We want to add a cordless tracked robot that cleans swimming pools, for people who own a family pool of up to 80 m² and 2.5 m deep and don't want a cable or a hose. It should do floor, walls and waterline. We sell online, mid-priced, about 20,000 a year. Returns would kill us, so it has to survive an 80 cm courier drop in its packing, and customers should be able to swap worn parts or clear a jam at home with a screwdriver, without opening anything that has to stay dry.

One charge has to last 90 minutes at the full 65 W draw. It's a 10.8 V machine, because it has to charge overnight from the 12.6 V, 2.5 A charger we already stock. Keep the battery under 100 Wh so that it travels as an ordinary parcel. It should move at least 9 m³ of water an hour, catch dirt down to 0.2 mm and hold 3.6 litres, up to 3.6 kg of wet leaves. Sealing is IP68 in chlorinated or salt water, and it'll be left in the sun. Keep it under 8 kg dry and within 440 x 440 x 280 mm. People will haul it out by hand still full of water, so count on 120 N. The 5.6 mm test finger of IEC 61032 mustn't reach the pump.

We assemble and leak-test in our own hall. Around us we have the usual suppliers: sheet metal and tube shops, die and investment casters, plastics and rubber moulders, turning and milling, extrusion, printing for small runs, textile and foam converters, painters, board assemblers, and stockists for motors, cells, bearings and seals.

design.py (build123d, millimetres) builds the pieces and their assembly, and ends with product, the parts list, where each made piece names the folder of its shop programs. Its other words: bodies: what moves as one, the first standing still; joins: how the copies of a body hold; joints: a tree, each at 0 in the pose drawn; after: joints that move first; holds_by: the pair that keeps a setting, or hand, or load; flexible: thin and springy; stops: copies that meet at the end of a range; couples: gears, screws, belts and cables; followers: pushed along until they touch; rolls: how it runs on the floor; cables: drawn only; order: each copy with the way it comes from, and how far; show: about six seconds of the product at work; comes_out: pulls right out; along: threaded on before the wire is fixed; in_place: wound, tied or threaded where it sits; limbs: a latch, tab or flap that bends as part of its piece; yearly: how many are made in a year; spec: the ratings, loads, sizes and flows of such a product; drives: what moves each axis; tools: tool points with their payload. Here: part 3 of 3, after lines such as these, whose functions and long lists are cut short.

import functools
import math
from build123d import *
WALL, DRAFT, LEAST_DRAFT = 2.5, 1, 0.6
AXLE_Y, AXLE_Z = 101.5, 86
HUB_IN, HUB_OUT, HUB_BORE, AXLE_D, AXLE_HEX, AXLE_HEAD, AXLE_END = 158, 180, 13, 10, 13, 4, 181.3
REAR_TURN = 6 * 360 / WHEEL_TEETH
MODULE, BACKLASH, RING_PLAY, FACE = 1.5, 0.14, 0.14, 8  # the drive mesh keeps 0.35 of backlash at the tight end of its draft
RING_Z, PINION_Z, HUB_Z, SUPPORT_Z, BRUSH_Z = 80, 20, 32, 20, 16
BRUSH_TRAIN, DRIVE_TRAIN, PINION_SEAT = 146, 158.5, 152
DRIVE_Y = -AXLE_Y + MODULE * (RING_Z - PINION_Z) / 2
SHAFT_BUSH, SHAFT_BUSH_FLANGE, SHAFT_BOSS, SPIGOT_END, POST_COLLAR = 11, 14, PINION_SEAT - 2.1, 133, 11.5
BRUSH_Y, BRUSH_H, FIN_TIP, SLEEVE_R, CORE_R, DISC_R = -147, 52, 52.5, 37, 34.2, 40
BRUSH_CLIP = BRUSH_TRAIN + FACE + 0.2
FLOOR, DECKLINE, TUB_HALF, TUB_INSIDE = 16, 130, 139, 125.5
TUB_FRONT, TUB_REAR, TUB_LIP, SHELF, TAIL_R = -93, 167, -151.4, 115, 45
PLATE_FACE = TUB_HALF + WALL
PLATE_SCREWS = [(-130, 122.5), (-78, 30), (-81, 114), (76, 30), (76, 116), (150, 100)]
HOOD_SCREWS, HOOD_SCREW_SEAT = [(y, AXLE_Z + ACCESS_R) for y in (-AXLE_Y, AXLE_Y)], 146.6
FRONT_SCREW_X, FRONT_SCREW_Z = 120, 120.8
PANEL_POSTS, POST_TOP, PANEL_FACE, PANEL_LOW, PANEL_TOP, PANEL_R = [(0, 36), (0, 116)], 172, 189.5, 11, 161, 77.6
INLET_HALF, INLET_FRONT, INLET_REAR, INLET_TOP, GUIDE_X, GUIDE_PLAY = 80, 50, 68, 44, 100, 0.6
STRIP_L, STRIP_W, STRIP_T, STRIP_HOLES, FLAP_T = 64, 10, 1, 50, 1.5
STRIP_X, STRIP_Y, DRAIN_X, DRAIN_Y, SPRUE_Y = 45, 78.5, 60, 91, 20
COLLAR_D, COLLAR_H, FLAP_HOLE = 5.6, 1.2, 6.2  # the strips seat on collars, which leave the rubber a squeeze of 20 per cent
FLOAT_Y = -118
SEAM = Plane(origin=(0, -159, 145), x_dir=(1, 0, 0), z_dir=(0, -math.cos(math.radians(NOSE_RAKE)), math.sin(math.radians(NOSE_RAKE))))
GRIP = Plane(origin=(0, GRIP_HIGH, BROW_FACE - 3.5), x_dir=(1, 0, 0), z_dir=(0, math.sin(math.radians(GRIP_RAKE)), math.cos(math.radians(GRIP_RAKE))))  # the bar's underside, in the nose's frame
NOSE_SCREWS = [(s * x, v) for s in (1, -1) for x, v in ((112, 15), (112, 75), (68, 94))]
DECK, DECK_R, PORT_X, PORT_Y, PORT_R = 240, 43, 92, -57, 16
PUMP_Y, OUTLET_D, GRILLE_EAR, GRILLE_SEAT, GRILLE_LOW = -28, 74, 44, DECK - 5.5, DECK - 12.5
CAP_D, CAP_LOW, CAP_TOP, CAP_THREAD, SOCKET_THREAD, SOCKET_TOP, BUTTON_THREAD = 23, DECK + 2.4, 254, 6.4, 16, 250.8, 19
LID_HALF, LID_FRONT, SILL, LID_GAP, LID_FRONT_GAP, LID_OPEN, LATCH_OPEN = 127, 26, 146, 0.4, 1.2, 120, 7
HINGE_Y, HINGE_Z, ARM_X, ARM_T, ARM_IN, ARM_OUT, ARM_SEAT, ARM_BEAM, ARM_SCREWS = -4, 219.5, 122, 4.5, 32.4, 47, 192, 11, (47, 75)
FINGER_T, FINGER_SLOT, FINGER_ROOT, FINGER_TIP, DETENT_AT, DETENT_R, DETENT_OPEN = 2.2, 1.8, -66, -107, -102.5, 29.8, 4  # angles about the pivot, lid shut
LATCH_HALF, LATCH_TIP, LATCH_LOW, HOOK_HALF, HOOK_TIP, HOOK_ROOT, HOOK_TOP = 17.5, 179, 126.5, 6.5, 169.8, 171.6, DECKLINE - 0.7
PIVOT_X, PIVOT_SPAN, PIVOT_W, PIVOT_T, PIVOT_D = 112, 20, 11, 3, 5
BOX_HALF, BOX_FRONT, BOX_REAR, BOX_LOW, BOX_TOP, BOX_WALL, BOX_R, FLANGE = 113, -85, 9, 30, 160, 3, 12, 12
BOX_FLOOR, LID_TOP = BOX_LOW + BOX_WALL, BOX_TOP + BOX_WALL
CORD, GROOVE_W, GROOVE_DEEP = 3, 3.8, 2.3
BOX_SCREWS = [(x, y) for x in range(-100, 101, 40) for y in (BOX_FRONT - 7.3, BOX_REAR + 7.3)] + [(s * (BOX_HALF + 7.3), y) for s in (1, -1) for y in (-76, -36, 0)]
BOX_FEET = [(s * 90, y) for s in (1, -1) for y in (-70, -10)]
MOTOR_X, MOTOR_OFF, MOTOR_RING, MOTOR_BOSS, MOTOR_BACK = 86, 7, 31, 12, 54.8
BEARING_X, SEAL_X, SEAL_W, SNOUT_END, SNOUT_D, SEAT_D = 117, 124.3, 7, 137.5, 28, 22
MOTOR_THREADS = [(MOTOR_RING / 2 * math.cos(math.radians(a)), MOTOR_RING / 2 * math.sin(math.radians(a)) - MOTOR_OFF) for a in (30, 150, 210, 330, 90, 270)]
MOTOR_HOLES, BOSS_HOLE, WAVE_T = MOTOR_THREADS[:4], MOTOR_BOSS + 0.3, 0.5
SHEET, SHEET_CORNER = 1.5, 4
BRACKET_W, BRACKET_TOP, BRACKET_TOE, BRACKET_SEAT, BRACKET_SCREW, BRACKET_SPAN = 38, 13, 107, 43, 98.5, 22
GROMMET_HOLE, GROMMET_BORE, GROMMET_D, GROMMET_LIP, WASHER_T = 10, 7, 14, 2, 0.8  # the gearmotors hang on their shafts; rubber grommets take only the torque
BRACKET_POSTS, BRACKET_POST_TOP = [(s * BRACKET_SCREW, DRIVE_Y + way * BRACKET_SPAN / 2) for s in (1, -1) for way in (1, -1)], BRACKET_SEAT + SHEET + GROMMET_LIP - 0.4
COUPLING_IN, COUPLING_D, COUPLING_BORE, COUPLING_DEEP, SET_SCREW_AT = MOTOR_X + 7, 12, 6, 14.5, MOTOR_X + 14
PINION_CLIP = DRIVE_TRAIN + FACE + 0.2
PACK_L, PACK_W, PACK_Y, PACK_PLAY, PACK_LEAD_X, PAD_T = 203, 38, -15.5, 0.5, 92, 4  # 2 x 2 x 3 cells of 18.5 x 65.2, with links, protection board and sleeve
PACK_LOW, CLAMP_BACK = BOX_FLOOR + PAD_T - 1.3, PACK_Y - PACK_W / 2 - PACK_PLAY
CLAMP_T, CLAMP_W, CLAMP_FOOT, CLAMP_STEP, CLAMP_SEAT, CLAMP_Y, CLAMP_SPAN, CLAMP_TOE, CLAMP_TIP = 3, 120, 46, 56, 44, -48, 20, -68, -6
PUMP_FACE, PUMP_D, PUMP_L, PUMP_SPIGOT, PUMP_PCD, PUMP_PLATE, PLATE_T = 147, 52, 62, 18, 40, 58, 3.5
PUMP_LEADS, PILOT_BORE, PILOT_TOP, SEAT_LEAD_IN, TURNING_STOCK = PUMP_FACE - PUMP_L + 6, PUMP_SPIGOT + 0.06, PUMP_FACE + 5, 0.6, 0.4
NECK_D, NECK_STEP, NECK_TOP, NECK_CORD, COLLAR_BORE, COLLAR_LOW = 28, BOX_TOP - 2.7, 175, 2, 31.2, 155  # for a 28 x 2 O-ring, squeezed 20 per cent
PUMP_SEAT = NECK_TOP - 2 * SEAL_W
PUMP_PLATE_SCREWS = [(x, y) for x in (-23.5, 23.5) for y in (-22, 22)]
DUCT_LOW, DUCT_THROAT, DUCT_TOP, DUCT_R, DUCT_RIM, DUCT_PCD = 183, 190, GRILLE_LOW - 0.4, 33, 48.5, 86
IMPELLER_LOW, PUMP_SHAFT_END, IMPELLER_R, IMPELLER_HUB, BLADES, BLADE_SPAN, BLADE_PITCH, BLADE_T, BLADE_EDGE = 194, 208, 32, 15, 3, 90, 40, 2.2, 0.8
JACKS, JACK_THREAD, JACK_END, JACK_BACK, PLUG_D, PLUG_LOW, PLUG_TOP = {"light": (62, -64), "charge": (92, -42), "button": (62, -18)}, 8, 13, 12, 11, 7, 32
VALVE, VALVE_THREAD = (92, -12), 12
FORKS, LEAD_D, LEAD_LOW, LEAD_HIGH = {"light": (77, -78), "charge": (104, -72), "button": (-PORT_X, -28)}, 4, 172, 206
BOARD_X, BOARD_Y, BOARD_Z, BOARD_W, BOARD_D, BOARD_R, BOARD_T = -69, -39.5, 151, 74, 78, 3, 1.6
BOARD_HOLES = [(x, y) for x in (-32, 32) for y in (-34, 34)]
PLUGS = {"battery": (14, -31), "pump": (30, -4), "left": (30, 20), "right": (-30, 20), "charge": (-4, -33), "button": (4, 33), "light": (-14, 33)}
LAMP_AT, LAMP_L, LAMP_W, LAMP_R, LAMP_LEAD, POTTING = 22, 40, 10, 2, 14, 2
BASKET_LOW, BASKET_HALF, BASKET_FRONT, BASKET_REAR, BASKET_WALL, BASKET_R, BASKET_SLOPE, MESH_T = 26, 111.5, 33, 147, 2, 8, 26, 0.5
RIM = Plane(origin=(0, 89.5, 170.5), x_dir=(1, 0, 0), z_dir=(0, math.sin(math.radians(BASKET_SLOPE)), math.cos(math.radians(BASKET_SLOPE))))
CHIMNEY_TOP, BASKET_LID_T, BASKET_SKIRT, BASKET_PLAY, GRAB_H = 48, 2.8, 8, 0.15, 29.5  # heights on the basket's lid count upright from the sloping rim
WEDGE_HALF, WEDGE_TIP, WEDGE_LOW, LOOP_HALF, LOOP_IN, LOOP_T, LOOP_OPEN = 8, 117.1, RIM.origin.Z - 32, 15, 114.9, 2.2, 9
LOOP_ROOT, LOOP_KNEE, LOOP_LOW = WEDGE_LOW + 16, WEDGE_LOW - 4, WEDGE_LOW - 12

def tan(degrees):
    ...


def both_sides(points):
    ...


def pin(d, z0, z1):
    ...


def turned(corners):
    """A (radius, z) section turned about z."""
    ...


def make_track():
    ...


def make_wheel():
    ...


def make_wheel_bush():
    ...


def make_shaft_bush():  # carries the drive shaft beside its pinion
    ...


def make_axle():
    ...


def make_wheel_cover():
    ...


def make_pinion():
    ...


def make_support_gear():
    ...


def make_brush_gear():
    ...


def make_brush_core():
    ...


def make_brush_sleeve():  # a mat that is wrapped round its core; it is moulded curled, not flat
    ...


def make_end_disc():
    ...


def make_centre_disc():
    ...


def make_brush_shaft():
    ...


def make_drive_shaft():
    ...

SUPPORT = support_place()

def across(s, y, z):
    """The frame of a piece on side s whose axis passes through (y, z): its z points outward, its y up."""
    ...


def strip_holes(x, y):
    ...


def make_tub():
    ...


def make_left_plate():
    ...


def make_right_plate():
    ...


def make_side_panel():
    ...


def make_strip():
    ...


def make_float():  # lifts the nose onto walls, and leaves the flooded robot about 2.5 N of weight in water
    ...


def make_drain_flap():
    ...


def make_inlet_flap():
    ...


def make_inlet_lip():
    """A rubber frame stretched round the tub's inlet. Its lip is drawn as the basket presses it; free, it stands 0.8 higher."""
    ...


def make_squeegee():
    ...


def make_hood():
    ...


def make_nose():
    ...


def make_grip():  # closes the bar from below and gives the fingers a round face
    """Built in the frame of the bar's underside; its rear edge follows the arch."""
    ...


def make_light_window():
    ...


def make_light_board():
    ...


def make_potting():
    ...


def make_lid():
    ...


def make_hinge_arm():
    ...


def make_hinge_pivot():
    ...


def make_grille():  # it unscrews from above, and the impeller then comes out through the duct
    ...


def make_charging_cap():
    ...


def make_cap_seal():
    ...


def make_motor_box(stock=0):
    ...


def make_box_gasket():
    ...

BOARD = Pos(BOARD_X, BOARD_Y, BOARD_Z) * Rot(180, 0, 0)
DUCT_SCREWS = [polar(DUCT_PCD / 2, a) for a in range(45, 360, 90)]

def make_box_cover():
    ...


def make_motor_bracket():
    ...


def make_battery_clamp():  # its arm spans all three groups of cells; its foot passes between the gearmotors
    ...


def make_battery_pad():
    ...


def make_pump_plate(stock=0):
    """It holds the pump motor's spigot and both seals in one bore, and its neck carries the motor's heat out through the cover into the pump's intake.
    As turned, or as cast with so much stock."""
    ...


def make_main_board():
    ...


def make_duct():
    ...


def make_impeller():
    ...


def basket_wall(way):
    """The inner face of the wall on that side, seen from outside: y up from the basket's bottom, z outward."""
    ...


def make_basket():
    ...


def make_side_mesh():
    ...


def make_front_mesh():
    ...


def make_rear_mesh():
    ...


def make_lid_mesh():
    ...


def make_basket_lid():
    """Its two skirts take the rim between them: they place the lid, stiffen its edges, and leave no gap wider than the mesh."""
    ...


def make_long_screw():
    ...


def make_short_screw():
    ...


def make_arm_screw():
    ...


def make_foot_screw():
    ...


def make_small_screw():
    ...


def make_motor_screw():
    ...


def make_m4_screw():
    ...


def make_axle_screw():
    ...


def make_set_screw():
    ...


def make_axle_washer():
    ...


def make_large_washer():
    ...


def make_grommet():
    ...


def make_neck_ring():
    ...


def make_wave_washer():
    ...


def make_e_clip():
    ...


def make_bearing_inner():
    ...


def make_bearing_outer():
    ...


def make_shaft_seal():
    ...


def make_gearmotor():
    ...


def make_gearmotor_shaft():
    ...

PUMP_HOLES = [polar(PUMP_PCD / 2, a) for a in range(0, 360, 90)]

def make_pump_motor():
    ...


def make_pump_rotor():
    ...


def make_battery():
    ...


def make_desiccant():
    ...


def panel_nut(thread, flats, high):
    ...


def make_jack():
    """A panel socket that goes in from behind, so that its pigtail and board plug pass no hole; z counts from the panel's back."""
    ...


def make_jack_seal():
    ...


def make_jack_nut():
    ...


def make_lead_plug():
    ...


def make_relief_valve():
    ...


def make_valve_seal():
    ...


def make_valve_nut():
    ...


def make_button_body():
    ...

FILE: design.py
def make_button():
    with BuildPart() as button:
        add(pin(14.5, -3.5, 2.3))
        chamfer(button.edges().group_by(Axis.Z)[-1], 0.3)
    return button.part


def make_button_nut():
    return panel_nut(BUTTON_THREAD, 22, 3)


def make_socket():
    r, top = SOCKET_THREAD / 2, SOCKET_TOP - DECK
    with BuildPart() as socket:
        add(turned([(0, 1), (6, 1), (6, top), (r - 0.8, top), (r - 0.8, 7.2), (r, 7.2), (r, 2.4), (10.5, 2.4), (10.5, 0), (r, 0), (r, -10), (6, -10), (6, -18), (0, -18)]))
        with Locations((-2.5, 0), (2.5, 0)):
            add(pin(1.5, 1, 7))
    return socket.part


def make_socket_nut():
    return panel_nut(SOCKET_THREAD, 19, 3)


# Places

SIDES = {"left": 1, "right": -1}
UP, DOWN = (0, 0, 1), (0, 0, -1)


def driven(point, way):
    """A screw whose head bears at a point and whose shank goes that way."""
    return Location(Plane(point, z_dir=-Vector(way)))


def upright(points, z, way):
    return [driven((x, y, z), way) for x, y in points]


def inward(s, points, x):
    return [driven((s * x, y, z), (-s, 0, 0)) for y, z in points]


def out(x):
    return Pos(0, 0, x)


def in_mesh(s, driver, turn, teeth, follower, follower_teeth, inner=False):
    """How far a gear is turned so that it meshes with its driver, on side s."""
    line = math.degrees(math.atan2(follower[1] - driver[1], s * (follower[0] - driver[0])))
    if inner:
        return line + (turn - line) * teeth / follower_teeth
    return line + 180 + 180 / follower_teeth + (line - turn) * teeth / follower_teeth


FRONT_AXLE, BRUSH_AXIS, DRIVE_AXIS = (-AXLE_Y, AXLE_Z), (BRUSH_Y, BRUSH_H), (DRIVE_Y, AXLE_Z)


def train(s):
    """The places of pinion, support gear and brush on side s; the sleeve's seam looks forward."""
    support = in_mesh(s, FRONT_AXLE, 0, HUB_Z, SUPPORT, SUPPORT_Z)
    brush, step = in_mesh(s, SUPPORT, support, SUPPORT_Z, BRUSH_AXIS, BRUSH_Z), 360 / BRUSH_Z
    brush += step * round((90 + s * 80 - brush) / step)
    turns = in_mesh(s, FRONT_AXLE, 0, RING_Z, DRIVE_AXIS, PINION_Z, True) % (360 / PINION_Z), support, brush
    return [across(s, *axis) * Rot(0, 0, turn) for axis, turn in zip((DRIVE_AXIS, SUPPORT, BRUSH_AXIS), turns)]


PINIONS, SUPPORTS, BRUSHES = zip(train(1), train(-1))
AXLES = [across(s, y, AXLE_Z) for s in (1, -1) for y in (-AXLE_Y, AXLE_Y)]
WHEELS = [axle * Rot(0, 0, REAR_TURN * (k % 2)) for k, axle in enumerate(AXLES)]
DRIVES = [across(s, *DRIVE_AXIS) for s in (1, -1)]
PUMP, SOCKET, BUTTON = Pos(0, PUMP_Y, 0), Pos(PORT_X, PORT_Y, DECK), Pos(-PORT_X, PORT_Y, DECK)
UNDER = FLOOR - COLLAR_H - STRIP_T

if __name__ == "__main__":
    long_screw, short_screw, m4_screw, e_clip, strip, shaft_seal = make_long_screw(), make_short_screw(), make_m4_screw(), make_e_clip(), make_strip(), make_shaft_seal()
    track, wheel, wheel_cover, wheel_bush, axle, side_panel = make_track(), make_wheel(), make_wheel_cover(), make_wheel_bush(), make_axle(), make_side_panel()
    pinion, support_gear, brush_gear, drive_shaft = make_pinion(), make_support_gear(), make_brush_gear(), make_drive_shaft()
    brush_core, brush_sleeve, end_disc, centre_disc = make_brush_core(), make_brush_sleeve(), make_end_disc(), make_centre_disc()
    gearmotor, gearmotor_shaft, motor_bracket, motor_screw, set_screw = make_gearmotor(), make_gearmotor_shaft(), make_motor_bracket(), make_motor_screw(), make_set_screw()
    bearing_inner, bearing_outer, wave_washer = make_bearing_inner(), make_bearing_outer(), make_wave_washer()
    jack, jack_seal, jack_nut, lead_plug, grommet, shaft_bush = make_jack(), make_jack_seal(), make_jack_nut(), make_lead_plug(), make_grommet(), make_shaft_bush()
    axle_screw, axle_washer, large_washer, foot_screw, small_screw = make_axle_screw(), make_axle_washer(), make_large_washer(), make_foot_screw(), make_small_screw()
    hinge_arm, arm_screw, hinge_pivot, drain_flap, side_mesh = make_hinge_arm(), make_arm_screw(), make_hinge_pivot(), make_drain_flap(), make_side_mesh()
    assembly = Compound(children=[
        make_tub(),  # Tub-1
        make_left_plate(),  # Left plate-1
        make_right_plate(),  # Right plate-1
        *[at * long_screw for s in (1, -1) for at in inward(s, PLATE_SCREWS, PLATE_FACE)],  # Plate screw
        *[across(s, 0, 0) * side_panel for s in (1, -1)],  # Side panel
        *[driven((s * (POST_TOP - WALL), y, z), (s, 0, 0)) * long_screw for s in (1, -1) for y, z in PANEL_POSTS],  # Panel screw
        Pos(0, FLOAT_Y, SHELF + WALL) * make_float(),  # Float-1
        make_inlet_lip(),  # Inlet lip-1
        Pos(0, STRIP_Y, FLOOR) * make_squeegee(),  # Squeegee-1
        *[Pos(x, y, FLOOR - FLAP_T) * drain_flap for x, y in both_sides([(DRAIN_X, DRAIN_Y)])],  # Drain flap
        *[Pos(x, y, z) * strip for x0, y0, z in ((STRIP_X, STRIP_Y, UNDER), (DRAIN_X, DRAIN_Y, UNDER), (STRIP_X, STRIP_Y, CHIMNEY_TOP + COLLAR_H)) for x, y in both_sides([(x0, y0)])],  # Clamp strip
        *[at * short_screw for at in upright(strip_holes(STRIP_X, STRIP_Y) + strip_holes(DRAIN_X, DRAIN_Y), UNDER, UP)],  # Strip screw
        *[across(s, 0, AXLE_Z) * track for s in (1, -1)],  # Track
        *[at * wheel for at in WHEELS],  # Wheel
        *[at * wheel_cover for at in WHEELS],  # Wheel cover
        *[at * end * wheel_bush for at in WHEELS for end in (out(HUB_IN), out(HUB_OUT) * Rot(180, 0, 0))],  # Wheel bush
        *[at * out(TUB_HALF) * axle for at in AXLES],  # Axle
        *[at * out(AXLE_END) * axle_washer for at in AXLES],  # Axle washer
        *[at * out(AXLE_END + 1) * axle_screw for at in AXLES],  # Axle screw
        *[at * pinion for at in PINIONS],  # Pinion
        *[at * out(PINION_CLIP) * e_clip for at in PINIONS],  # Pinion clip
        *[at * support_gear for at in SUPPORTS],  # Support gear
        *[at * out(BRUSH_TRAIN + FACE + 0.3) * large_washer for at in SUPPORTS],  # Gear washer
        *[at * out(BRUSH_TRAIN + FACE + 0.3 + WASHER_T) * long_screw for at in SUPPORTS],  # Gear screw
        *[at * brush_gear for at in BRUSHES],  # Brush gear
        *[at * brush_core for at in BRUSHES],  # Brush core
        *[at * brush_sleeve for at in BRUSHES],  # Brush sleeve
        *[at * end_disc for at in BRUSHES],  # End disc
        *[at * centre_disc for at in BRUSHES],  # Centre disc
        BRUSHES[0] * make_brush_shaft(),  # Brush shaft-1
        *[across(s, *BRUSH_AXIS) * out(BRUSH_CLIP) * e_clip for s in (1, -1)],  # Brush clip
        make_motor_box(),  # Motor box-1
        *[at * foot_screw for at in upright(BOX_FEET, FLOOR, UP)],  # Foot screw
        *[at * out(MOTOR_X) * gearmotor for at in DRIVES],  # Gearmotor
        *[at * out(MOTOR_X) * gearmotor_shaft for at in PINIONS],  # Gearmotor shaft
        *[at * motor_bracket for at in DRIVES],  # Motor bracket
        *[at * Pos(x, y, MOTOR_X + SHEET) * wave_washer for at in DRIVES for x, y in MOTOR_HOLES],  # Motor washer
        *[at * Pos(x, y, MOTOR_X + SHEET + WAVE_T) * motor_screw for at in DRIVES for x, y in MOTOR_HOLES],  # Motor screw
        *[Pos(x, y, BRACKET_SEAT) * grommet for x, y in BRACKET_POSTS],  # Grommet
        *[Pos(x, y, BRACKET_POST_TOP) * large_washer for x, y in BRACKET_POSTS],  # Bracket washer
        *[at * short_screw for at in upright(BRACKET_POSTS, BRACKET_POST_TOP + WASHER_T, DOWN)],  # Bracket screw
        *[at * drive_shaft for at in PINIONS],  # Drive shaft
        *[at * driven((0, 6.5, SET_SCREW_AT), (0, -1, 0)) * set_screw for at in PINIONS],  # Set screw
        *[at * out(BEARING_X) * bearing_inner for at in DRIVES],  # Bearing inner
        *[at * out(BEARING_X) * bearing_outer for at in DRIVES],  # Bearing outer
        *[at * out(SHAFT_BOSS) * Rot(180, 0, 0) * shaft_bush for at in DRIVES],  # Shaft bush
        *[at * shaft_seal for at in (*[drive * out(SEAL_X) for drive in DRIVES], PUMP * out(PUMP_SEAT), PUMP * out(PUMP_SEAT + SEAL_W))],  # Shaft seal
        Pos(0, PACK_Y, BOX_FLOOR) * make_battery_pad(),  # Battery pad-1
        Pos(0, PACK_Y, PACK_LOW) * make_battery(),  # Battery-1
        make_battery_clamp(),  # Battery clamp-1
        *[at * long_screw for at in upright(both_sides([(CLAMP_SPAN / 2, CLAMP_Y)]), CLAMP_SEAT + CLAMP_T, DOWN)],  # Clamp screw
        Pos(-50, -63, BOX_FLOOR) * make_desiccant(),  # Desiccant-1
        out(BOX_TOP - GROOVE_DEEP / 2) * make_box_gasket(),  # Box gasket-1
        make_box_cover(),  # Box cover-1
        *[at * long_screw for at in upright(BOX_SCREWS, LID_TOP, DOWN)],  # Cover screw
        Pos(*JACKS["light"], BOX_TOP) * jack,  # Light jack-1
        Pos(*JACKS["charge"], BOX_TOP) * jack,  # Charger jack-1
        Pos(*JACKS["button"], BOX_TOP) * jack,  # Button jack-1
        *[Pos(x, y, BOX_TOP) * jack_seal for x, y in JACKS.values()],  # Jack seal
        *[Pos(x, y, LID_TOP + WALL) * jack_nut for x, y in JACKS.values()],  # Jack nut
        Pos(*JACKS["light"], BOX_TOP) * lead_plug,  # Light plug-1
        Pos(*JACKS["charge"], BOX_TOP) * lead_plug,  # Charger plug-1
        Pos(*JACKS["button"], BOX_TOP) * lead_plug,  # Button plug-1
        Pos(*VALVE, LID_TOP) * make_relief_valve(),  # Relief valve-1
        Pos(*VALVE, LID_TOP) * make_valve_seal(),  # Valve seal-1
        Pos(*VALVE, BOX_TOP) * make_valve_nut(),  # Valve nut-1
        BOARD * make_main_board(),  # Main board-1
        *[BOARD * Pos(x, y, BOARD_T) * small_screw for x, y in BOARD_HOLES],  # Board screw
        PUMP * out(PUMP_FACE) * make_pump_motor(),  # Pump motor-1
        PUMP * out(PUMP_FACE) * make_pump_rotor(),  # Pump rotor-1
        PUMP * make_pump_plate(),  # Pump plate-1
        PUMP * out((NECK_STEP + BOX_TOP) / 2) * make_neck_ring(),  # Neck ring-1
        *[PUMP * at * m4_screw for at in upright(PUMP_HOLES, PUMP_FACE + PLATE_T, DOWN)],  # Pump screw
        *[PUMP * at * long_screw for at in upright(PUMP_PLATE_SCREWS, PUMP_FACE, UP)],  # Pump plate screw
        PUMP * make_impeller(),  # Impeller-1
        PUMP * out(PUMP_SHAFT_END + WALL) * m4_screw,  # Impeller screw-1
        PUMP * make_duct(),  # Duct-1
        *[PUMP * at * long_screw for at in upright(DUCT_SCREWS, DUCT_LOW + WALL, DOWN)],  # Duct screw
        make_hood(),  # Hood-1
        *[at * long_screw for s in (1, -1) for at in inward(s, HOOD_SCREWS, HOOD_SCREW_SEAT)],  # Hood screw
        *[driven((s * FRONT_SCREW_X, TUB_LIP - WALL + 0.15, FRONT_SCREW_Z), (0, 1, 0)) * long_screw for s in (1, -1)],  # Front screw
        SEAM.location * make_nose(),  # Nose-1
        SEAM.location * GRIP.location * make_grip(),  # Grip-1
        *[SEAM.location * at * short_screw for at in upright(NOSE_SCREWS, -WALL, UP)],  # Nose screw
        SEAM.location * make_light_window(),  # Light window-1
        SEAM.location * Pos(0, LAMP_AT, POTTING) * make_light_board(),  # Light board-1
        SEAM.location * make_potting(),  # Potting-1
        PUMP * make_grille(),  # Grille-1
        *[PUMP * at * short_screw for at in upright(both_sides([(GRILLE_EAR, 0)]), GRILLE_SEAT + WALL, DOWN)],  # Grille screw
        BUTTON * make_button_body(),  # Button body-1
        BUTTON * make_button(),  # Button-1
        BUTTON * out(-WALL) * make_button_nut(),  # Button nut-1
        SOCKET * make_socket(),  # Charging socket-1
        SOCKET * out(-WALL) * make_socket_nut(),  # Socket nut-1
        Pos(PORT_X, PORT_Y, 0) * make_charging_cap(),  # Charging cap-1
        Pos(PORT_X, PORT_Y, CAP_TOP - 2 - FLAP_T) * make_cap_seal(),  # Cap seal-1
        make_lid(),  # Lid-1

        *[across(1, HINGE_Y, HINGE_Z) * out(s * ARM_X) * hinge_arm for s in (1, -1)],  # Hinge arm
        *[at * arm_screw for at in upright(both_sides([(ARM_X, y) for y in ARM_SCREWS]), ARM_SEAT - ARM_BEAM, UP)],  # Arm screw
        *[Pos(s * PIVOT_X, HINGE_Y, HINGE_Z) * Rot(0, 0, 90 - s * 90) * hinge_pivot for s in (1, -1)],  # Hinge pivot
        *[at * small_screw for at in upright(both_sides([(PIVOT_X, HINGE_Y + way * PIVOT_SPAN / 2) for way in (1, -1)]), HINGE_Z - PIVOT_T / 2, UP)],  # Pivot screw
        make_basket(),  # Basket-1
        basket_wall(0).location * out(-MESH_T) * side_mesh,  # Side mesh-1
        basket_wall(180).location * Rot(0, 180, 0) * side_mesh,  # Side mesh-2
        basket_wall(270).location * out(-MESH_T) * make_front_mesh(),  # Front mesh-1
        basket_wall(90).location * out(-MESH_T) * make_rear_mesh(),  # Rear mesh-1
        Pos(0, STRIP_Y, CHIMNEY_TOP) * make_inlet_flap(),  # Inlet flap-1
        *[at * short_screw for at in upright(strip_holes(STRIP_X, STRIP_Y), CHIMNEY_TOP + COLLAR_H + STRIP_T, DOWN)],  # Flap screw
        make_basket_lid(),  # Basket lid-1
        RIM.location * out(-MESH_T) * make_lid_mesh(),  # Lid mesh-1
    ])


def made(name, material, finish, **more):
    return {name: {"folder": name.lower().replace(" ", "_"), "material": material, "finish": finish, **more}}


def stainless(standard, *names):
    return {name: {"bought": standard, "material": "stainless steel 316", "finish": "stainless steel"} for name in names}


def thread(male, d, pitch, start, end):
    return {"male": male, "d": d, "pitch": pitch, "from": list(start), "to": list(end)}


def copies(name, first, last=None):
    return [f"{name}-{k}" for k in (range(first, last + 1) if last else [first])]


def put(names, way, travel, **more):
    return {"put": [names] if isinstance(names, str) else names, "from": list(way), "travel": travel, **more}


BLUE, BLACK, GREY, PALE = "#1f37b4 plastic", "#16171a plastic", "#b4b6bb rubber", "#dcdcde plastic"
GEARMOTOR = "gear motor 37 mm, 12 V, 100 rpm, 0.35 N m"
PUMP_MOTOR = "brushed DC motor 52 mm, 12 V, 45 W, 2800 rpm, 0.11 N m, polished 8 mm stainless shaft, insulated leads"
PUSH_BUTTON = "panel push button 19 mm, latching, flush, 5 A, IP68, potted leads"
CHARGING_SOCKET = "charging socket M16, 2 pins, 5 A, IP68, potted leads"
RELIEF_VALVE = "pressure relief valve M12 x 1.5, opens outward at 0.2 bar, nylon, IP68"
JACK_PINS = {"Light": 4, "Charger": 2, "Button": 3}  # no plug fits another's jack
RATIO = RING_Z / PINION_Z
NOSE_OUT = SEAM.z_dir


def side_bodies(side, k):
    wheel = lambda n: [f"Wheel-{n}", f"Wheel cover-{n}", *copies("Wheel bush", 2 * n - 1, 2 * n)]
    return {f"{side} front wheel": wheel(2 * k - 1), f"{side} rear wheel": wheel(2 * k), f"{side} support gear": [f"Support gear-{k}"],
            f"{side} pinion": [f"{name}-{k}" for name in ("Gearmotor shaft", "Drive shaft", "Set screw", "Bearing inner", "Pinion", "Pinion clip")],
            f"{side} brush": [f"{name}-{k}" for name in ("Brush core", "Brush sleeve", "End disc", "Centre disc", "Brush gear")] + ["Brush shaft-1", "Brush clip-1", "Brush clip-2"] * (k == 1)}


def side_joints(side, s):
    hinge = lambda name, body, x, axis: {"name": f"{side} {name}", "type": "hinge", "on": "frame", "moves": f"{side} {body}", "at": [s * x, *axis], "axis": [1, 0, 0]}
    middle = (HUB_IN + HUB_OUT) / 2
    return [hinge("track", "front wheel", middle, FRONT_AXLE), hinge("rear wheel", "rear wheel", middle, (AXLE_Y, AXLE_Z)), hinge("pinion", "pinion", BEARING_X, DRIVE_AXIS),
            hinge("support gear", "support gear", BRUSH_TRAIN, SUPPORT), hinge("brush", "brush", PLATE_FACE, BRUSH_AXIS)]


def side_couples(side, k):
    front = f"Wheel-{2 * k - 1}"
    return [{"follows": f"{side} pinion", "drive": f"{side} track", "ratio": RATIO, "between": [f"Pinion-{k}", front]},
            {"follows": f"{side} rear wheel", "drive": f"{side} track", "between": [f"Wheel-{2 * k}", front], "belt": f"Track-{k}"},
            {"follows": f"{side} support gear", "drive": f"{side} track", "ratio": -HUB_Z / SUPPORT_Z, "between": [f"Support gear-{k}", front]},
            {"follows": f"{side} brush", "drive": f"{side} support gear", "ratio": -SUPPORT_Z / BRUSH_Z, "between": [f"Brush gear-{k}", f"Support gear-{k}"]}]


def side_joins(side, k):
    plate = f"{side.capitalize()} plate-1"
    return [*[[f"Axle-{n}", plate, "press"] for n in (2 * k - 1, 2 * k)], *[[f"Wheel cover-{n}", f"Wheel-{n}", "snap"] for n in (2 * k - 1, 2 * k)],
            *[[f"Wheel bush-{n}", f"Wheel-{(n + 1) // 2}", "press"] for n in range(4 * k - 3, 4 * k + 1)],
            *[[f"{name}-{k}", f"Brush core-{k}", "press"] for name in ("Brush sleeve", "End disc", "Centre disc")],
            [f"Bearing outer-{k}", "Motor box-1", "press"], [f"Bearing inner-{k}", f"Drive shaft-{k}", "press"], [f"Shaft seal-{k}", "Motor box-1", "press"],
            [f"Shaft bush-{k}", plate, "press"], [f"Shaft seal-{k + 2}", "Pump plate-1", "press"]]


def drive_steps(side, s, k):
    outward, pair, four = (s, 0, 0), lambda name: copies(name, 2 * k - 1, 2 * k), lambda name: copies(name, 4 * k - 3, 4 * k)
    return [{"group": f"{side} drive", "steps": [{"put": [f"Gearmotor-{k}", f"Gearmotor shaft-{k}"]}, put(f"Motor bracket-{k}", outward, 30), put(four("Motor washer"), outward, 25),
                                                 put(four("Motor screw"), outward, 25), put(pair("Grommet"), DOWN, 10)]},
            put(f"@{side} drive", UP, 125), put(pair("Bracket washer"), UP, 130), put(pair("Bracket screw"), UP, 130),
            {"group": f"{side} shaft", "steps": [{"put": [f"Drive shaft-{k}"]}, put([f"Bearing outer-{k}", f"Bearing inner-{k}"], outward, 55)]},
            put(f"@{side} shaft", outward, 50), put(f"Set screw-{k}", (PINIONS[k - 1] * Pos(0, 1, 0)).position - PINIONS[k - 1].position, 85),
            put(f"Shaft seal-{k}", outward, 50)]  # over a sleeve that covers flat and groove


def brush_steps(side, s, k):
    return {"group": f"{side} brush", "steps": [{"put": [f"Brush core-{k}"]}, put(f"Brush sleeve-{k}", (s, 0, 0), 135), put(f"End disc-{k}", (s, 0, 0), 15), put(f"Centre disc-{k}", (-s, 0, 0), 15)]}


def plate_steps(side, s, k):
    return [{"group": f"{side} side", "steps": [{"put": [f"{side.capitalize()} plate-1"]}, put(copies("Axle", 2 * k - 1, 2 * k), (-s, 0, 0), 50), put(f"Shaft bush-{k}", (s, 0, 0), 12),
                                                put(f"Side panel-{k}", (s, 0, 0), 30), put(copies("Panel screw", 2 * k - 1, 2 * k), (-s, 0, 0), 50)]},
            put(f"@{side} side", (s, 0, 0), 40), put(copies("Plate screw", 6 * k - 5, 6 * k), (s, 0, 0), 55)]


def wheel_steps(side, s, k):
    outward, pair = (s, 0, 0), lambda name: copies(name, 2 * k - 1, 2 * k)
    steps = [put(pair("Hood screw"), outward, 55), put(f"Brush gear-{k}", outward, 45), put(f"Brush clip-{k}", DOWN, 12), put(f"Support gear-{k}", outward, 45),
             put(f"Gear washer-{k}", outward, 40), put(f"Gear screw-{k}", outward, 50), put(f"Pinion-{k}", outward, 40), put(f"Pinion clip-{k}", PINIONS[k - 1].position - (PINIONS[k - 1] * Pos(0, 1, 0)).position, 12)]
    for n in (2 * k - 1, 2 * k):
        steps += [{"group": f"wheel {n}", "steps": [{"put": [f"Wheel-{n}"]}, put(f"Wheel bush-{2 * n - 1}", (-s, 0, 0), 25), put(f"Wheel bush-{2 * n}", outward, 18)]}, put(f"@wheel {n}", outward, 50)]
    return steps + [put(pair("Axle washer"), outward, 15), put(pair("Axle screw"), outward, 25), put(f"Track-{k}", outward, 50), put(pair("Wheel cover"), outward, 30)]


def plug(name):
    """A lead's end, in its socket on the main board."""
    return (BOARD * Pos(*PLUGS[name], BOARD_T + 6)).position


def lead(d, finish, *corners):
    """A cable in straight runs, with bends of 3.3 diameters' radius between them."""
    run = [Vector(p) for p in corners]
    ways = [(b - a).normalized() for a, b in zip(run, run[1:])]
    stops = [(run[0], ways[0])]
    for corner, before, after in zip(run[1:], ways, ways[1:]):
        reach = 3.3 * d * tan(before.get_angle(after) / 2)
        stops += [(corner - before * reach, before), (corner + after * reach, after)]
    return {"d": d, "finish": finish, "through": [["frame", list(p), list(way)] for p, way in [*stops, (run[-1], ways[-1])]]}


def drop(name, z, dy=0):
    """The run straight down from a plug."""
    top = plug(name) + (0, dy, 0)
    return top, (top.X, top.Y, z)


def pigtail(name, level, *way):
    """A jack's own lead, which crosses the box at a level from its plug on the board."""
    return lead(3, "black plastic", *drop(name, level), *[(*p, level) for p in (*way, JACKS[name])], (*JACKS[name], BOX_TOP - JACK_BACK))


def wet_lead(name, *way):
    """A potted lead of the hood, from its plug on the box's cover."""
    return lead(LEAD_D, "black rubber", (*JACKS[name], BOX_TOP + PLUG_TOP), (*JACKS[name], LEAD_HIGH), *way)


def motor_leads(side, s, level, *way):
    """Two wires to a gearmotor's tags, by a loop in the well between the gearmotors."""
    tag = lambda k: [(s * (MOTOR_TAGS - 7), DRIVE_Y + k * 11, WELL), (s * (MOTOR_TAGS - 7), DRIVE_Y + k * 11, MOTOR_Z), (s * MOTOR_TAGS, DRIVE_Y + k * 11, MOTOR_Z)]
    way = [*way, (*way[-1][:2], WELL)]
    return [lead(1.6, finish, *drop(side, level, k * 1.25), *[(x, y + k * 1.25, z) for x, y, z in way], *tag(k)) for k, finish in ((-1, "red plastic"), (1, "black plastic"))]


MOTOR_TAGS, MOTOR_Z, WELL = MOTOR_X - MOTOR_BACK - 5, AXLE_Z - MOTOR_OFF, 54
LIGHT_LANE, CHARGE_LANE = FORKS["light"][0], FORKS["charge"][0]
BASKET_OUT = {"latch": LATCH_OPEN, "lid": LID_OPEN, "basket": 230}

product = {
    "name": "Cordless tracked pool cleaning robot",
    "yearly": 20000,
    "pieces": {
        **made("Tub", "ABS", BLACK), **made("Left plate", "ABS", BLACK), **made("Right plate", "ABS", BLACK), **made("Side panel", "ASA", BLACK),
        **made("Hood", "ASA", BLUE), **made("Nose", "ASA", BLUE), **made("Grip", "ASA", BLUE), **made("Lid", "ASA", BLUE), **made("Grille", "ASA", BLACK),
        **made("Hinge arm", "PA6-GF30", BLACK), **made("Hinge pivot", "PBT-GF30", BLACK),
        **made("Light window", "PC", "#39424c plastic"),  # smoke-tinted, so that the light shows through
        **made("Charging cap", "PC", "#e8e6ee plastic", threads=[thread(False, SOCKET_THREAD, 1, (0, 0, CAP_LOW), (0, 0, CAP_LOW + CAP_THREAD))]), **made("Cap seal", "rubber EPDM", "white rubber"),
        **made("Track", "rubber EPDM", GREY), **made("Wheel", "ABS", BLACK), **made("Wheel cover", "ASA", BLACK), **made("Wheel bush", "acetal (POM)", PALE), **made("Shaft bush", "acetal (POM)", PALE),
        **made("Axle", "stainless steel 316", "stainless steel"), **made("Pinion", "acetal (POM)", PALE), **made("Support gear", "acetal (POM)", PALE), **made("Brush gear", "acetal (POM)", PALE),
        **made("Brush core", "ABS", BLACK), **made("Brush sleeve", "rubber EPDM", "#101012 rubber"), **made("End disc", "acetal (POM)", PALE), **made("Centre disc", "acetal (POM)", PALE),
        **made("Brush shaft", "stainless steel 316", "stainless steel"), **made("Drive shaft", "stainless steel 316", "stainless steel"),
        **made("Motor box", "PC-ABS V0", BLACK), **made("Box cover", "PC-ABS V0", BLACK), **made("Box gasket", "rubber EPDM", "black rubber"),
        **made("Motor bracket", "galvanised steel DX51D", "zinc steel"), **made("Battery clamp", "galvanised steel S280GD", "zinc steel"), **made("Pump plate", "aluminium A380", "black paint"),
        **made("Battery pad", "foam", "dark grey foam"), **made("Main board", "FR4", "green"), **made("Light board", "FR4", "green"),
        **made("Impeller", "PA6-GF30", "#e6d9a8 plastic"), **made("Duct", "ABS", BLACK),
        **made("Basket", "PP", "white plastic"), **made("Basket lid", "PP", "white plastic"),
        **{name: entry for mesh_name in ("Side mesh", "Front mesh", "Rear mesh", "Lid mesh") for name, entry in made(mesh_name, "fabric", "#c9cdd0 fabric").items()},  # woven polypropylene with 180 micron openings, drawn solid
        **made("Inlet flap", "silicone", "#d8dadc rubber"), **made("Drain flap", "silicone", "black rubber"), **made("Squeegee", "rubber EPDM", "black rubber"), **made("Inlet lip", "rubber EPDM", "black rubber"),
        **made("Clamp strip", "stainless steel 316", "stainless steel"), **made("Float", "foam", "white foam"),
        **stainless("TAPPING 3.5x13", "Plate screw", "Panel screw", "Gear screw", "Cover screw", "Duct screw", "Hood screw", "Front screw", "Clamp screw", "Pump plate screw"),
        **stainless("TAPPING 3.5x9.5", "Strip screw", "Bracket screw", "Nose screw", "Grille screw", "Flap screw"),
        **stainless("TAPPING 3.5x19", "Arm screw"), **stainless("TAPPING 4.2x13", "Foot screw"), **stainless("TAPPING 2.9x9.5", "Board screw", "Pivot screw"),
        **stainless("ISO7045 M3x5", "Motor screw"), **stainless("DIN137 M3", "Motor washer"), **stainless("DIN6799 6", "Pinion clip", "Brush clip"),
        # These three sizes are bought with a thread-locking patch
        **stainless("ISO4026 M3x4", "Set screw"), **stainless("ISO7045 M4x8", "Pump screw", "Impeller screw"), **stainless("ISO7045 M5x10", "Axle screw"),
        **stainless("large washer ISO7093 M5, 15 x 1, A4", "Axle washer"), **stainless("large washer ISO7093 M3.5, 11 x 0.8, A4", "Gear washer", "Bracket washer"),
        "Bearing inner": {"bought": "BEARING 608"}, "Bearing outer": {"bought": "BEARING 608"},
        # The seals are packed with grease between their lips; the pump's two stand one behind the other
        "Shaft seal": {"bought": "rotary shaft seal 8 x 22 x 7, type AS with two lips, FKM, stainless spring", "material": "rubber FKM", "finish": "brown rubber", "grams": 5},
        "Neck ring": {"bought": "ORING 28x2", "material": "rubber EPDM", "finish": "black rubber"},
        "Grommet": {"bought": "rubber grommet for a 10 mm hole, 10 x 7, 1.5 mm panel", "material": "rubber", "finish": "black rubber", "grams": 0.68, "flexible": True},
        "Gearmotor": {"bought": GEARMOTOR, "material": "steel", "finish": "zinc steel", "grams": 158, "threads": [thread(False, 3, 0.5, (x, y, 0), (x, y, -3)) for x, y in MOTOR_THREADS]},
        "Gearmotor shaft": {"bought": GEARMOTOR, "material": "steel", "finish": "steel", "grams": 7},
        "Pump motor": {"bought": PUMP_MOTOR, "material": "steel", "finish": "zinc steel", "grams": 500, "threads": [thread(False, 4, 0.7, (x, y, 0), (x, y, -8)) for x, y in PUMP_HOLES]},
        "Pump rotor": {"bought": PUMP_MOTOR, "material": "stainless steel 316", "finish": "stainless steel", "grams": 46,
                       "threads": [thread(False, 4, 0.7, (0, 0, PUMP_SHAFT_END - PUMP_FACE), (0, 0, PUMP_SHAFT_END - PUMP_FACE - 9))]},
        "Battery": {"bought": "lithium-ion battery pack 3S4P 18650, 10.8 V 9.2 Ah, with protection board and thermistor", "material": "cells in a shrink sleeve", "finish": "#2f7fd0 plastic", "grams": 590},
        "Desiccant": {"bought": "silica gel sachet 10 g", "material": "paper", "finish": "#c9a66b paper", "grams": 10},
        "Potting": {"bought": "epoxy potting resin", "material": "epoxy resin", "finish": "clear", "grams": 6},
        **{f"{name} jack": {"bought": f"panel socket M8, {pins} pins, keyed, 4 A, IP68, rear mounting, with pigtail and XH plug", "material": "PA6", "finish": BLACK, "grams": 4,
                            "threads": [thread(True, JACK_THREAD, 1, (0, 0, -1), (0, 0, JACK_END))]} for name, pins in JACK_PINS.items()},
        **{f"{name} plug": {"bought": f"overmoulded cable plug M8, {pins} pins, keyed, 4 A, IP68", "material": "PA6", "finish": BLACK, "grams": 3,
                            "threads": [thread(False, JACK_THREAD, 1, (0, 0, PLUG_LOW), (0, 0, JACK_END))]} for name, pins in JACK_PINS.items()},
        "Jack seal": {"bought": "sealing ring M8 of a panel socket", "material": "rubber EPDM", "finish": "black rubber", "grams": 0.1},
        "Jack nut": {"bought": "panel nut M8 x 1", "material": "PA6", "finish": BLACK, "grams": 0.2, "threads": [thread(False, JACK_THREAD, 1, (0, 0, 0), (0, 0, -WALL))]},
        # It lets a failing cell's gas out, and shuts the harder the deeper the robot dives; the box is leak-tested through its hole
        "Relief valve": {"bought": RELIEF_VALVE, "material": "PA6", "finish": "light grey plastic", "grams": 3, "threads": [thread(True, VALVE_THREAD, 1.5, (0, 0, 1), (0, 0, -9))]},
        "Valve seal": {"bought": RELIEF_VALVE, "material": "rubber EPDM", "finish": "black rubber", "grams": 0.1},
        "Valve nut": {"bought": RELIEF_VALVE, "material": "PA6", "finish": "light grey plastic", "grams": 0.6, "threads": [thread(False, VALVE_THREAD, 1.5, (0, 0, 0), (0, 0, -4))]},
        "Button body": {"bought": PUSH_BUTTON, "material": "stainless steel 316", "finish": "stainless steel", "grams": 22, "threads": [thread(True, BUTTON_THREAD, 1, (0, 0, 0), (0, 0, -16))]},
        "Button": {"bought": PUSH_BUTTON, "material": "stainless steel 316", "finish": "stainless steel", "grams": 4},
        "Button nut": {"bought": "panel nut M19 x 1", "material": "stainless steel 316", "finish": "stainless steel", "grams": 4, "threads": [thread(False, BUTTON_THREAD, 1, (0, 0, 0), (0, 0, -3))]},
        "Charging socket": {"bought": CHARGING_SOCKET, "material": "PA6", "finish": "light grey plastic", "grams": 8,
                            "threads": [thread(True, SOCKET_THREAD, 1, (0, 0, 0), (0, 0, -10)), thread(True, SOCKET_THREAD, 1, (0, 0, 2.4), (0, 0, 7.2))]},
        "Socket nut": {"bought": "panel nut M16 x 1", "material": "PA6", "finish": "light grey plastic", "grams": 1, "threads": [thread(False, SOCKET_THREAD, 1, (0, 0, 0), (0, 0, -3))]},
    },
    # The brush shaft floats in both brush halves and is listed with the left one; the tracks run round the wheels but stand with the frame
    "bodies": {
        "frame": ["Tub-1"], **side_bodies("left", 1), **side_bodies("right", 2),
        "impeller": ["Pump rotor-1", "Impeller-1", "Impeller screw-1"], "button": ["Button-1"], "lid": ["Lid-1", *copies("Hinge arm", 1, 2), *copies("Arm screw", 1, 4)],
        "basket": ["Basket-1", "Side mesh-1", "Side mesh-2", "Front mesh-1", "Rear mesh-1", "Inlet flap-1", *copies("Clamp strip", 5, 6), *copies("Flap screw", 1, 4)],
        "basket lid": ["Basket lid-1", "Lid mesh-1"], "cap": ["Charging cap-1", "Cap seal-1"],
    },
    # Desiccant, pad and cap seal are stuck on with adhesive tape; the brush mats are stretched round their cores and hooked shut
    "joins": [*side_joins("left", 1), *side_joins("right", 2), ["Grip-1", "Nose-1", "weld"], ["Float-1", "Tub-1", "glue"], ["Inlet lip-1", "Tub-1", "press"], ["Desiccant-1", "Motor box-1", "glue"], ["Battery pad-1", "Motor box-1", "glue"],
              ["Potting-1", "Light window-1", "glue"], ["Potting-1", "Light board-1", "glue"], ["Cap seal-1", "Charging cap-1", "glue"], ["Lid mesh-1", "Basket lid-1", "weld"],
              *[[name, "Basket-1", "weld"] for name in ("Side mesh-1", "Side mesh-2", "Front mesh-1", "Rear mesh-1")]],
    "joints": [
        *side_joints("left", 1), *side_joints("right", -1),
        {"name": "impeller", "type": "hinge", "on": "frame", "moves": "impeller", "at": [0, PUMP_Y, PUMP_FACE], "axis": [0, 0, 1]},
        {"name": "button", "type": "slide", "on": "frame", "moves": "button", "at": [-PORT_X, PORT_Y, DECK], "axis": [0, 0, -1], "range": [0, 2.5]},
        {"name": "lid", "type": "hinge", "on": "frame", "moves": "lid", "at": [0, HINGE_Y, HINGE_Z], "axis": [1, 0, 0], "range": [0, LID_OPEN], "after": {"latch": LATCH_OPEN}, "holds_by": ["Lid-1", "Hood-1"]},
        {"name": "basket", "type": "slide", "on": "frame", "moves": "basket", "at": [0, 88, BASKET_LOW], "axis": [0, 0, 1], "range": [0, 230], "comes_out": True, "holds_by": "hand", "after": {"latch": LATCH_OPEN, "lid": LID_OPEN}},
        {"name": "basket lid", "type": "slide", "on": "basket", "moves": "basket lid", "at": list(RIM.origin), "axis": [0, 0, 1], "range": [0, 50], "comes_out": True,
         "holds_by": ["Basket lid-1", "Basket-1"], "after": {**BASKET_OUT, "left catch": LOOP_OPEN, "right catch": LOOP_OPEN}},
        {"name": "cap", "type": "screw", "on": "frame", "moves": "cap", "at": [PORT_X, PORT_Y, CAP_LOW], "axis": [0, 0, 1], "pitch": 1, "range": [0, 1800], "comes_out": True,
         "holds_by": ["Cap seal-1", "Charging socket-1"]},
    ],
    "limbs": [
        {"name": "latch", "of": "Lid-1", "box": [[-LATCH_HALF - 1, 150, 120], [LATCH_HALF + 1, 185, SILL - 0.5]], "at": [0, 161, SILL], "axis": [1, 0, 0], "range": [0, LATCH_OPEN]},
        {"name": "inlet flap", "of": "Inlet flap-1", "box": [[-90, -40, -1], [90, -6.5, 3]], "at": [0, STRIP_Y - 6.5, CHIMNEY_TOP + FLAP_T / 2], "axis": [-1, 0, 0], "range": [0, 50]},
        *[{"name": f"{side} catch", "of": "Basket lid-1", "box": [[s * (LOOP_IN + 3.5) - 4.5, RIM.origin.Y - LOOP_HALF - 1, LOOP_LOW - 1], [s * (LOOP_IN + 3.5) + 4.5, RIM.origin.Y + LOOP_HALF + 1, LOOP_ROOT - 0.2]],
           "at": [s * (LOOP_IN + LOOP_T / 2), RIM.origin.Y, LOOP_ROOT], "axis": [0, -s, 0], "range": [0, LOOP_OPEN]} for side, s in SIDES.items()],
        *[{"name": f"{side} detent", "of": f"Hinge arm-{k}", "box": [[-10.3, -ARM_IN - FINGER_T - 0.05, -ARM_T], [11, -27, ARM_T]],
           "at": [s * ARM_X, HINGE_Y + 11, HINGE_Z - 31.6], "axis": [1, 0, 0], "range": [0, DETENT_OPEN]} for k, (side, s) in enumerate(SIDES.items(), 1)],
    ],
    "followers": [{"joint": f"{side} detent", "between": [f"{side} detent", "Hood-1"], "toward": -1} for side in SIDES],
    "stops": [{"joint": "lid", "at": LID_OPEN, "between": ["Hinge arm-1", "Hood-1"]}, {"joint": "lid", "at": 0, "between": ["Lid-1", "Hood-1"]}],
    "couples": [*side_couples("left", 1), *side_couples("right", 2)],
    # Tracks: the gearmotor gives 0.35 N m steadily, 0.9 at the board's limit and 90 rpm unloaded at 10.8 V, through 4 : 1 at 90 per cent.
    # A wheel's turn lays 491 of track: 11 m/min unloaded, about 10 while it cleans.
    "drives": [*[{"joint": f"{side} track", "by": [f"Gearmotor-{k}", f"Gearmotor shaft-{k}"], "rated": 1.25, "peak": 3.2, "speed": 135} for k, side in enumerate(SIDES, 1)],
               {"joint": "impeller", "by": ["Pump motor-1", "Pump rotor-1"], "rated": 0.11, "peak": 0.3, "speed": 15000}],
    "tools": [{"on": "Basket-1", "at": [0, 88, 90], "payload_kg": 3.6}],  # 3.6 litres of wet leaves, weighed in air
    "rolls": {"along": [0, -1, 0], "wheels": [["left track", "Wheel-1"], ["right track", "Wheel-3"]]},  # the wheels roll on their tracks, which lie on the floor
    # Rails: VBAT, 10.8 V (12.6 V full) from the pack, 6 A, through J1 and the 10 A fuse F1; the pack's own board reads its thermistor
    # and cuts charge and discharge. VSW is VBAT behind the high-side transistor Q1, which the button (J6) turns on, so the button cuts
    # all drives. VAUX, 0.1 A, comes by D3 from VSW or by D4 from the charger, so that the light shows charging with the button off; it
    # feeds the light board (J7) and the regulator U1, which gives +3V3, 50 mA. Charger, 12.6 V 2.5 A: J5 and D2.
    # Left and right gearmotor: DRV8871 bridges U4 and U5, limited to 1.5 A, by J3 and J4. Pump motor: low-side Q2 with shunt and
    # flywheel diode, 4.2 A, by J2. Inertial sensor U3 on the controller U2's I2C.
    # U2 stops the motors while R12 senses the charger, and when the shunt's low current shows that the pump is out of the water.
    # The box is wired, shut and tested by itself: its three loops let the cover lift 110. Light, charging socket and button plug into
    # the jacks on its cover with the hood held 125 up; their plugs pass the hood's holes and nuts, and their leads press into the forks.
    "cables": [
        lead(4.5, "red plastic", *drop("battery", 81), (58, -8.5, 81), (58, -8.5, 113), (PACK_LEAD_X, PACK_Y, 113), (PACK_LEAD_X, PACK_Y, PACK_LOW + PACK_W)),
        *[lead(2, finish, *drop("pump", PUMP_LEADS, k * 2), (-PUMP_D / 2 - 1.5, PUMP_Y + k * 2, PUMP_LEADS)) for k, finish in ((1, "red plastic"), (-1, "black plastic"))],
        *motor_leads("left", 1, 114, (55, -59.5, 114), (55, -59.5, 102), (6, -59.5, 102)), *motor_leads("right", -1, 102.5, (-6, -66, 102.5)),
        pigtail("light", 121), pigtail("button", 126, (35, -66)), pigtail("charge", 131, (-55, -65), (35, -65)),
        wet_lead("light", (LIGHT_LANE, -30, LEAD_HIGH), (LIGHT_LANE, -30, LEAD_LOW), (LIGHT_LANE, -115, LEAD_LOW), *[SEAM.from_local_coords((0, LAMP_AT + LAMP_LEAD, w)) for w in (-28, POTTING)]),
        wet_lead("button", (30, 14, LEAD_HIGH), (-50, 14, LEAD_HIGH), (-PORT_X, 0, LEAD_HIGH), (-PORT_X, 0, LEAD_LOW), (-PORT_X, PORT_Y, LEAD_LOW), (-PORT_X, PORT_Y, DECK - 30)),
        wet_lead("charge", (CHARGE_LANE, -2, LEAD_HIGH), (CHARGE_LANE, -2, LEAD_LOW), (CHARGE_LANE, -92, LEAD_LOW), (CHARGE_LANE, -92, LEAD_HIGH), (PORT_X, PORT_Y, LEAD_HIGH), (PORT_X, PORT_Y, DECK - 18)),
    ],
    "order": [
        {"put": ["Tub-1"]}, put(["Squeegee-1", "Drain flap-1", "Drain flap-2"], DOWN, 20), put(copies("Clamp strip", 1, 4), DOWN, 20), put(copies("Strip screw", 1, 8), DOWN, 25),
        put("Float-1", UP, 120), put("Inlet lip-1", UP, 120),
        {"group": "sealed box", "steps": [
            {"put": ["Motor box-1"]}, put(["Desiccant-1", "Battery pad-1"], UP, 135), *drive_steps("left", 1, 1), *drive_steps("right", -1, 2),
            put("Battery-1", UP, 135), put("Battery clamp-1", UP, 125), put(copies("Clamp screw", 1, 2), UP, 135), put("Box gasket-1", UP, 10),
            {"group": "cover", "steps": [
                {"put": ["Box cover-1"]}, put(copies("Jack seal", 1, 3), DOWN, 10), put([f"{name} jack-1" for name in JACK_PINS], DOWN, 20), put(copies("Jack nut", 1, 3), UP, 15),
                put(["Relief valve-1", "Valve seal-1"], UP, 15), put("Valve nut-1", DOWN, 15), put("Main board-1", DOWN, 20), put(copies("Board screw", 1, 4), DOWN, 20),
                {"group": "pump", "steps": [{"put": ["Pump plate-1"]}, put("Shaft seal-3", UP, 20), put("Shaft seal-4", UP, 15), put(["Pump motor-1", "Pump rotor-1"], DOWN, 65),  # the motor's face on heat-sink paste
                                            put(copies("Pump screw", 1, 4), UP, 30), put("Neck ring-1", UP, 55)]},
                put("@pump", DOWN, 65), put(copies("Pump plate screw", 1, 4), DOWN, 80)]},
            put("@cover", UP, 90), put(copies("Cover screw", 1, len(BOX_SCREWS)), UP, 25), put("Impeller-1", UP, 25), put("Impeller screw-1", UP, 15), put("Duct-1", UP, 40), put(copies("Duct screw", 1, 4), UP, 60)]},
        put("@sealed box", UP, 125),
        *plate_steps("left", 1, 1), brush_steps("left", 1, 1), {"put": ["@left brush"], "path": [[-20, 0, 0], [0, -110, 0]]},
        put("Brush shaft-1", (1, 0, 0), 320), brush_steps("right", -1, 2), put("@right brush", (-1, 0, 0), 165), *plate_steps("right", -1, 2), put(copies("Foot screw", 1, 4), DOWN, 25),
        {"group": "basket", "steps": [
            {"put": ["Basket-1"]}, *[{"put": [name], "path": [list(-3 * basket_wall(way).z_dir), [0, 0, 180]]} for name, way in (("Side mesh-1", 0), ("Side mesh-2", 180), ("Front mesh-1", 270), ("Rear mesh-1", 90))],
            put("Inlet flap-1", UP, 160), put(copies("Clamp strip", 5, 6), UP, 160), put(copies("Flap screw", 1, 4), UP, 165),
            {"group": "basket lid", "steps": [{"put": ["Basket lid-1"]}, put("Lid mesh-1", DOWN, 50)]}, put("@basket lid", UP, 50)]},
        put("@basket", UP, 130),
        {"group": "shell", "steps": [
            {"put": ["Hood-1"]},
            {"group": "nose", "steps": [{"put": ["Nose-1"]}, put("Grip-1", -NOSE_OUT, 25),
                                        {"group": "light", "steps": [{"put": ["Light window-1"]}, put("Light board-1", -NOSE_OUT, 10), {"put": ["Potting-1"], "in_place": "poured"}]}, put("@light", -NOSE_OUT, 30)]},
            put("@nose", NOSE_OUT, 30), put(copies("Nose screw", 1, 6), -NOSE_OUT, 20), put("Grille-1", UP, 20), put(copies("Grille screw", 1, 2), UP, 20),
            put(["Button body-1", "Button-1"], UP, 40), put("Charging socket-1", UP, 25), put(["Button nut-1", "Socket nut-1"], DOWN, 40),
            {"group": "cap", "steps": [{"put": ["Charging cap-1"]}, put("Cap seal-1", DOWN, 12)]}, put("@cap", UP, 15),
            {"put": ["Lid-1"], "path": [[0, 2, 0], [0, 0, 40]]}, put(copies("Hinge arm", 1, 2), DOWN, 100), put(copies("Arm screw", 1, 4), DOWN, 25),
            *[{"put": [f"Hinge pivot-{k}"], "path": [[-s * 6.5, 0, 0], [0, 0, -100]]} for k, s in enumerate(SIDES.values(), 1)], put(copies("Pivot screw", 1, 4), DOWN, 20)]},
        put([f"{name} plug-1" for name in JACK_PINS], UP, 15), put("@shell", UP, 125), put(copies("Front screw", 1, 2), (0, -1, 0), 45), *wheel_steps("left", 1, 1), *wheel_steps("right", -1, 2),
    ],
    "show": [
        {"move": {"button": 2.5}, "seconds": 0.3}, {"light": True, "seconds": 0.2},
        {"move": {"roll": 300, "impeller": 2160, "inlet flap": 50}, "seconds": 2.5, "steady": True},
        {"move": {"button": 0, "inlet flap": 0, "latch": LATCH_OPEN}, "seconds": 0.4}, {"move": {"lid": LID_OPEN}, "seconds": 1}, {"move": {"basket": 150}, "seconds": 0.8},
        {"move": {"basket": 0}, "seconds": 0.6}, {"move": {"lid": 0}, "seconds": 0.8}, {"move": {"latch": 0}, "seconds": 0.2},
    ],
    "spec": {
        "grams": 7060,
        "volts": 10.8, "watts": 65, "ip": 68, "run_hours": 1.5,
        "loads": [{"on": "Grip-1", "newtons": 120, "way": [0, 0, 1], "at": [0, -103, 238]}],  # lifted by its handle, still full of water
        "flows": [{"of": "water", "bar": 0.05, "in": [0, (INLET_FRONT + INLET_REAR) / 2, FLOOR + 4], "out": [0, PUMP_Y + 16, GRILLE_LOW], "open": {"inlet flap": 50}}],
    },
}
